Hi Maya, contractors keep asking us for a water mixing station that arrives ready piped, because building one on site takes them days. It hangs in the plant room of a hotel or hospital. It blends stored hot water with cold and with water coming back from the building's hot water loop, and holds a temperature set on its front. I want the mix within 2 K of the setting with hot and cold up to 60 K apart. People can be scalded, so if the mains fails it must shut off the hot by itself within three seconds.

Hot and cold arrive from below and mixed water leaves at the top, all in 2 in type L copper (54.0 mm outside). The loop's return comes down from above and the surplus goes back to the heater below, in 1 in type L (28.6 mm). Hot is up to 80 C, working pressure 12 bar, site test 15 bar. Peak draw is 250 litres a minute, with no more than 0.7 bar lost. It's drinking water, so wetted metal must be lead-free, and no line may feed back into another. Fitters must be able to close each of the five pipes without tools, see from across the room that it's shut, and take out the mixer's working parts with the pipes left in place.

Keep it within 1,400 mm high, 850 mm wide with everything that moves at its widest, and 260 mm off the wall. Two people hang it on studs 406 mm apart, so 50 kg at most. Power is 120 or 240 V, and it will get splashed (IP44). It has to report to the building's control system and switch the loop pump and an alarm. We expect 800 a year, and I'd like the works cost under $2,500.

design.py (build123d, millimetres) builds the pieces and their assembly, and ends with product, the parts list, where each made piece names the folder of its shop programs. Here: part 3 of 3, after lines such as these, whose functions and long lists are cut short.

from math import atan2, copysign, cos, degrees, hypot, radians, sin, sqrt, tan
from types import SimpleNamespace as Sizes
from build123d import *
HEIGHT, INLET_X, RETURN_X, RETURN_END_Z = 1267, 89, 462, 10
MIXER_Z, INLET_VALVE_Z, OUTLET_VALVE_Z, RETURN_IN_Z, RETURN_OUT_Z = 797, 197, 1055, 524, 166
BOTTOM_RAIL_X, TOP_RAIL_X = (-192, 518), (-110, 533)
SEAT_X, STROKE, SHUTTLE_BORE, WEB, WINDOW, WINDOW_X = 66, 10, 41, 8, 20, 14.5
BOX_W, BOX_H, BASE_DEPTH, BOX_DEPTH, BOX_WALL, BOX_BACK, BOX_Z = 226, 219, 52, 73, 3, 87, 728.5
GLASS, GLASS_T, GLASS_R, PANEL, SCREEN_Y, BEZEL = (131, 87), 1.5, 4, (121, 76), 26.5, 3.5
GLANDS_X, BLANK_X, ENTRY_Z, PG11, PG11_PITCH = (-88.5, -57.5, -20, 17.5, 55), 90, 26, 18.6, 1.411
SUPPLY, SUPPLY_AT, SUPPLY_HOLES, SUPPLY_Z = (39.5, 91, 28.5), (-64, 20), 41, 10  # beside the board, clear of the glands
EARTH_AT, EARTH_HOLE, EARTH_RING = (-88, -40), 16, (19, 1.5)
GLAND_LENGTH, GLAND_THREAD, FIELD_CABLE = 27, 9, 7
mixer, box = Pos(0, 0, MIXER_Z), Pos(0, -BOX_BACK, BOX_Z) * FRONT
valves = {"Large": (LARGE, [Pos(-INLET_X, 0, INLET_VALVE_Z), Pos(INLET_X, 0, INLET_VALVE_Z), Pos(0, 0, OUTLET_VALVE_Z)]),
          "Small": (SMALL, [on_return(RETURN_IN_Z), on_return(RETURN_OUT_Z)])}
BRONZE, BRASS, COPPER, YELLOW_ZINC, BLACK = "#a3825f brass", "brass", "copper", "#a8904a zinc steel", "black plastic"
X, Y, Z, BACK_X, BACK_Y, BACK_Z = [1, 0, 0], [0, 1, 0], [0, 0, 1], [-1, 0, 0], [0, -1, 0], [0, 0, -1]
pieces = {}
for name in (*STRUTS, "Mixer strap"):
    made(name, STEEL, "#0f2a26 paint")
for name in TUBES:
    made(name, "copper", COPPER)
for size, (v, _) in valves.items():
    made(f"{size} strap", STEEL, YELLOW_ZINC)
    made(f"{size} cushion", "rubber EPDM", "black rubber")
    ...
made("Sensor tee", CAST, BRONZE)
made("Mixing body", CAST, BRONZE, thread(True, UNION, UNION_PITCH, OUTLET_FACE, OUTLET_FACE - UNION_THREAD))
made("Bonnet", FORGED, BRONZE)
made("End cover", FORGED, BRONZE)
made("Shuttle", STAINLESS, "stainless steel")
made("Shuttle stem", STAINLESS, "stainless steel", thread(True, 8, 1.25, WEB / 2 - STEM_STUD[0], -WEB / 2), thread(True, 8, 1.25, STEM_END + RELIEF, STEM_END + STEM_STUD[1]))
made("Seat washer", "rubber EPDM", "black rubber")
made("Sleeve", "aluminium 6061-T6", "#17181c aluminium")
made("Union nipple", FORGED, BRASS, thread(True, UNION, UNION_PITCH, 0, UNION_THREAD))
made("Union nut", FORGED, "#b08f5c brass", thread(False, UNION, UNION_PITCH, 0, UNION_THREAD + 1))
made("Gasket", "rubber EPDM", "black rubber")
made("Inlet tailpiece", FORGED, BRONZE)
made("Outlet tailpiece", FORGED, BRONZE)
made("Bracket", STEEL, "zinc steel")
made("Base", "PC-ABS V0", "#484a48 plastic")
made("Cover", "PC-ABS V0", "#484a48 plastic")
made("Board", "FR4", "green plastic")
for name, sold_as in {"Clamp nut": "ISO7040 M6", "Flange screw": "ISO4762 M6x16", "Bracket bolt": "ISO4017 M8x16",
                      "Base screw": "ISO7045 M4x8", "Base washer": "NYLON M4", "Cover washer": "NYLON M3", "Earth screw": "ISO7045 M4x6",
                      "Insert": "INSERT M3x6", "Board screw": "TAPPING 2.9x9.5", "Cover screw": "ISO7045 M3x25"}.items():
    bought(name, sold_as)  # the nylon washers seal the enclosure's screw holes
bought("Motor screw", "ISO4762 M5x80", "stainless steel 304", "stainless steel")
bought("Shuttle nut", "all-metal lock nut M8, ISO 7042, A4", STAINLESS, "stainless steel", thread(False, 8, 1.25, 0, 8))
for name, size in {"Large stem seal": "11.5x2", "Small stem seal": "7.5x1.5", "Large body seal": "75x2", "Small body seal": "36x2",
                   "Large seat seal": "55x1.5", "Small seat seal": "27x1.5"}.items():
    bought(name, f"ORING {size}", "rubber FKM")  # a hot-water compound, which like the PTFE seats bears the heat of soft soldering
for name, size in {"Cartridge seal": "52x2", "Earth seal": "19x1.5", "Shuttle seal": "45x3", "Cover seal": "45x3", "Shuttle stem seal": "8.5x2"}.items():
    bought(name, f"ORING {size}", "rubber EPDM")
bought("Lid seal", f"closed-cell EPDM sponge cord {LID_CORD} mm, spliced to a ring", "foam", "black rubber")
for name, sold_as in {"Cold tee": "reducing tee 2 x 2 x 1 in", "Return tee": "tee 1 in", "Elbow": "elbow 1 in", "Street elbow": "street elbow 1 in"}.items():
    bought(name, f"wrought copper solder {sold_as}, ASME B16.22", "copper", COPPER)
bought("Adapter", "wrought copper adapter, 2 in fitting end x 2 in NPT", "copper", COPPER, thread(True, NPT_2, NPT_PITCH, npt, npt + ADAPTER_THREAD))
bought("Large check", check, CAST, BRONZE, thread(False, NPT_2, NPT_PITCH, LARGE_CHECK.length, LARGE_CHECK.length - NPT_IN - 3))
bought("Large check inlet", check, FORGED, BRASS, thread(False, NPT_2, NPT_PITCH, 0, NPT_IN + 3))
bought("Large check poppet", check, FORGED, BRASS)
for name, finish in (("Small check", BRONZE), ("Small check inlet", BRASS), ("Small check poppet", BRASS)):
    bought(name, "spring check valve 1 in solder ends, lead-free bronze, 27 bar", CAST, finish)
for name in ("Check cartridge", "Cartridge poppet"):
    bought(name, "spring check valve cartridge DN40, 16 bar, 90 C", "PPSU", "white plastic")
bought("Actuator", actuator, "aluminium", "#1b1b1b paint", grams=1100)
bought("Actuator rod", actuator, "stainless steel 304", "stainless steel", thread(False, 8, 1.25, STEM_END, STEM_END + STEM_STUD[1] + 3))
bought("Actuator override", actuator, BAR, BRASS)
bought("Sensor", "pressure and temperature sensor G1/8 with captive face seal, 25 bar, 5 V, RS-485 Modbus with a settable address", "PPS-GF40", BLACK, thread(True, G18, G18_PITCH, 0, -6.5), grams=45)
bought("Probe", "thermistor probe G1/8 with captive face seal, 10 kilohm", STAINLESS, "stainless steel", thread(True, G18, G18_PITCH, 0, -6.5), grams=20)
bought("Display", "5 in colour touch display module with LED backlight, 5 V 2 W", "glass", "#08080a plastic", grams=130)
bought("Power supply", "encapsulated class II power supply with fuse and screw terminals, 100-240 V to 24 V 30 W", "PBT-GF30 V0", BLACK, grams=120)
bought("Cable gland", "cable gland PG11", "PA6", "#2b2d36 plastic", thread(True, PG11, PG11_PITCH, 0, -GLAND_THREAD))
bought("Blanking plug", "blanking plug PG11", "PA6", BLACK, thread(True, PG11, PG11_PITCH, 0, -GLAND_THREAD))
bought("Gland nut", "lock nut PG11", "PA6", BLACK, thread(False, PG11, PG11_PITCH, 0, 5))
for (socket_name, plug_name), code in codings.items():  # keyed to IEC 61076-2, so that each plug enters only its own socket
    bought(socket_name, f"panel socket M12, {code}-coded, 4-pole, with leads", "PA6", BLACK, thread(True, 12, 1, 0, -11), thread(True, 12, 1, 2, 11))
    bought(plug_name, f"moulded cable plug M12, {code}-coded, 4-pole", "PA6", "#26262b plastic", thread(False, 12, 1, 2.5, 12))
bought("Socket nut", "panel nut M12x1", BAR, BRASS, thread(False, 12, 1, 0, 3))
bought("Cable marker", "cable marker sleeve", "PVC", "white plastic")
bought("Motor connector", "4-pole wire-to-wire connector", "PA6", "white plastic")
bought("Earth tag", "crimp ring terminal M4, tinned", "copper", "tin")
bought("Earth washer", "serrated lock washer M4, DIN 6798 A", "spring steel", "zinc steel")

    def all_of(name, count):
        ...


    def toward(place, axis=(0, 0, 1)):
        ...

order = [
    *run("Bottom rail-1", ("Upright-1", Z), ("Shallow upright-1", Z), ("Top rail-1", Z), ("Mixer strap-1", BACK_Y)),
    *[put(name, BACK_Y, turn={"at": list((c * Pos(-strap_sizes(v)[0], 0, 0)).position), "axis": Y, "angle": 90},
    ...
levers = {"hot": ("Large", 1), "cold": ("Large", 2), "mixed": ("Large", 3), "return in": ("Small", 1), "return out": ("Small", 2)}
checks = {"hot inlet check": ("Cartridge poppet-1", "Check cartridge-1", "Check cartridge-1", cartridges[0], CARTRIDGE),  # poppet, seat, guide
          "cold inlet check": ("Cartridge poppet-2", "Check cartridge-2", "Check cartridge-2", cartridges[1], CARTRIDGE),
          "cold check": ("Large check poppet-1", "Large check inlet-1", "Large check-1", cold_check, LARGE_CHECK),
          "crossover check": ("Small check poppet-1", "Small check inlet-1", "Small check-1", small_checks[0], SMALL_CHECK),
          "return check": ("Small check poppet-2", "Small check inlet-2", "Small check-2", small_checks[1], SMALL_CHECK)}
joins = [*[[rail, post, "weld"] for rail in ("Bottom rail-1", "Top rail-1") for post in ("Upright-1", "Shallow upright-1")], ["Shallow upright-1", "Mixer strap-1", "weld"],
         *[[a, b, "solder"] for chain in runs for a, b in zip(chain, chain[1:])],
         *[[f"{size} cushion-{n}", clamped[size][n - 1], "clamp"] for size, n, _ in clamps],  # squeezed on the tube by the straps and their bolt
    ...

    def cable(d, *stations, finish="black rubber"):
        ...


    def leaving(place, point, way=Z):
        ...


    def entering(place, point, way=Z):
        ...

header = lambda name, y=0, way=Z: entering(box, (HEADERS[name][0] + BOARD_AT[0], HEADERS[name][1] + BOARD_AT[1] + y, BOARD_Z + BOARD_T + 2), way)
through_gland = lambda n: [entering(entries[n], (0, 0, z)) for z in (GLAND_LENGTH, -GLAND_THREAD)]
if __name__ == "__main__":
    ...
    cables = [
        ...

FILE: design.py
        cable(3, leaving(box, (-12, SCREEN_Y + 20, BOX_DEPTH - GLASS_T - 8), BACK_Z),  # with slack to lift the cover
              *[leaving(box, point, way) for point, way in (((-12, 24, 44), BACK_Y), ((26, -14, 44), X), ((65, 30, 48), Y))], header("display")),
        *[cable(2, leaving(box, (SUPPLY_AT[0] - y, SUPPLY_AT[1] + SUPPLY[1] / 2 - 10, SUPPLY_Z + 20), Y), header("supply", y, BACK_X), finish=colour)
          for y, colour in ((0, "red plastic"), (-5.08, BLACK))],
        # The installer's hard-wired three-core mains, and the bus, pump and alarm cables, drawn as far as the glands' mouths
        cable(FIELD_CABLE, *through_gland(0), entering(box, (SUPPLY_AT[0] - 10, SUPPLY_AT[1] - SUPPLY[1] / 2 + 10, ENTRY_Z), BACK_Y)),
        cable(2.5, through_gland(0)[1], leaving(box, (EARTH_AT[0], -64, 18), Y), entering(box, (EARTH_AT[0], EARTH_AT[1] - 6, 9)), finish="#9fb820 plastic"),  # its earth core
        *[cable(FIELD_CABLE, *through_gland(n), header(name, way=(0, -1, 0.3))) for n, name in enumerate(("bus", "bus", "pump", "alarm"), 1)]]

    def flow(start, end, shuttle, lifted, shut, bore):
        """The bore is by area: the gaps at the poppets and the shuttle's seats are rings."""
        opened = {"shuttle": shuttle, **{name: checks[name][-1].lift for name in lifted}}
        return {"of": "water", "bar": 13.8, "in": start, "out": end, "open": opened, "shut": opened | shut, "bore": bore}

    def mouth(name, end):
        """A point in the tube, just inside the outer cup of an isolating valve."""
        size, n = levers[name]
        v, places = valves[size]
        return list(places[n - 1].position + (0, 0, end * (v.half - 12)))

    half_stroke = STROKE / 2
    product = {
        "name": "Digital water mixing station", "yearly": 800, "pieces": pieces, "joins": joins, "cables": cables, "order": order,
        "bodies": {"frame": ["Bottom rail-1"],
                   "shuttle": ["Shuttle-1", "Shuttle stem-1", "Shuttle nut-1", "Actuator rod-1", *all_of("Shuttle seal", 2), *all_of("Shuttle stem seal", 2)],
                   **{f"{name} lever": [f"{size} {piece}-{n}" for piece in ("lever", "grip", "lever nut", "stem", "stem seal", "ball")] for name, (size, n) in levers.items()},
                   **{name: [poppet] for name, (poppet, *_) in checks.items()}},

        # The shuttle shuts the hot side toward -x. A lever is held by its stem's O-ring, and more by the packing and the seats
        "joints": [{"name": "shuttle", "type": "slide", "on": "frame", "moves": "shuttle", "at": [0, 0, MIXER_Z], "axis": X, "range": [-half_stroke, half_stroke],
                    "holds_by": ["Actuator rod-1", "Actuator-1"]},
                   *[{"name": name, "type": "hinge", "on": "frame", "moves": f"{name} lever", "at": list(valves[size][1][n - 1].position), "axis": Y, "range": [0, 90],
                      "holds_by": [f"{size} stem seal-{n}", f"{size} valve body-{n}"]} for name, (size, n) in levers.items()],
                   *[{"name": name, "type": "slide", "on": "frame", "moves": name, "at": list(place.position), "axis": toward(place), "range": [0, c.lift], "holds_by": "load"}
                     for name, (_, _, _, place, c) in checks.items()]],
        "stops": [{"joint": "shuttle", "at": -half_stroke, "between": ["Shuttle-1", "Seat washer-1"]}, {"joint": "shuttle", "at": half_stroke, "between": ["Shuttle-1", "Bonnet-1"]},
                  *[{"joint": name, "at": at, "between": [f"{size} lever-{n}", f"{size} valve body-{n}"]} for name, (size, n) in levers.items() for at in (0, 90)],
                  *[{"joint": name, "at": at, "between": [poppet, other]} for name, (poppet, seat, guide, _, c) in checks.items() for at, other in ((0, seat), (c.lift, guide))]],
        "show": [{"move": {name: 90 for name in levers}, "seconds": 1.2}, {"move": {name: 0 for name in levers}, "seconds": 1.2}, {"light": True, "seconds": 0.5},
                 {"move": {"shuttle": half_stroke, **{name: c.lift for name, (*_, c) in checks.items()}}, "seconds": 1},
                 {"move": {"shuttle": -half_stroke}, "seconds": 1.2}, {"move": {"shuttle": 0}, "seconds": 0.9}],
        "stands": False, "mounted": ["Bottom rail-1", "Top rail-1"],  # by the installer's wall bolts, through the slots

        "spec": {"size": [TOP_RAIL_X[1] - BOTTOM_RAIL_X[0], None, HEIGHT], "volts": 120, "watts": 17, "ip": 44, "mates": [["Actuator-1", "NEMA 23"]],
                 "loads": [{"in": name, "bar": 13.8} for name in ("Mixing body-1", "Large valve body-1", "Small valve body-1", "Hot riser-1")]
                          + [{"joint": name, "newtons": 150} for name in ("cold", "return in")],
                 "work": [{"drive": "shuttle", "by": "motor", "out": "shuttle", "travel": STROKE, "newtons": 599, "rated": 900}],  # 250 to move, 190 into the hot seat, and 159 more if the cold supply fails
                 "flows": [flow(mouth("hot", -1), mouth("mixed", 1), half_stroke, ["hot inlet check"], {"shuttle": -half_stroke}, 30),
                           flow(mouth("cold", -1), mouth("mixed", 1), -half_stroke, ["cold check", "cold inlet check"], {"cold": 90}, 30),
                           flow(mouth("return in", 1), mouth("return out", -1), 0, ["return check"], {"return out": 90}, 20)]}}
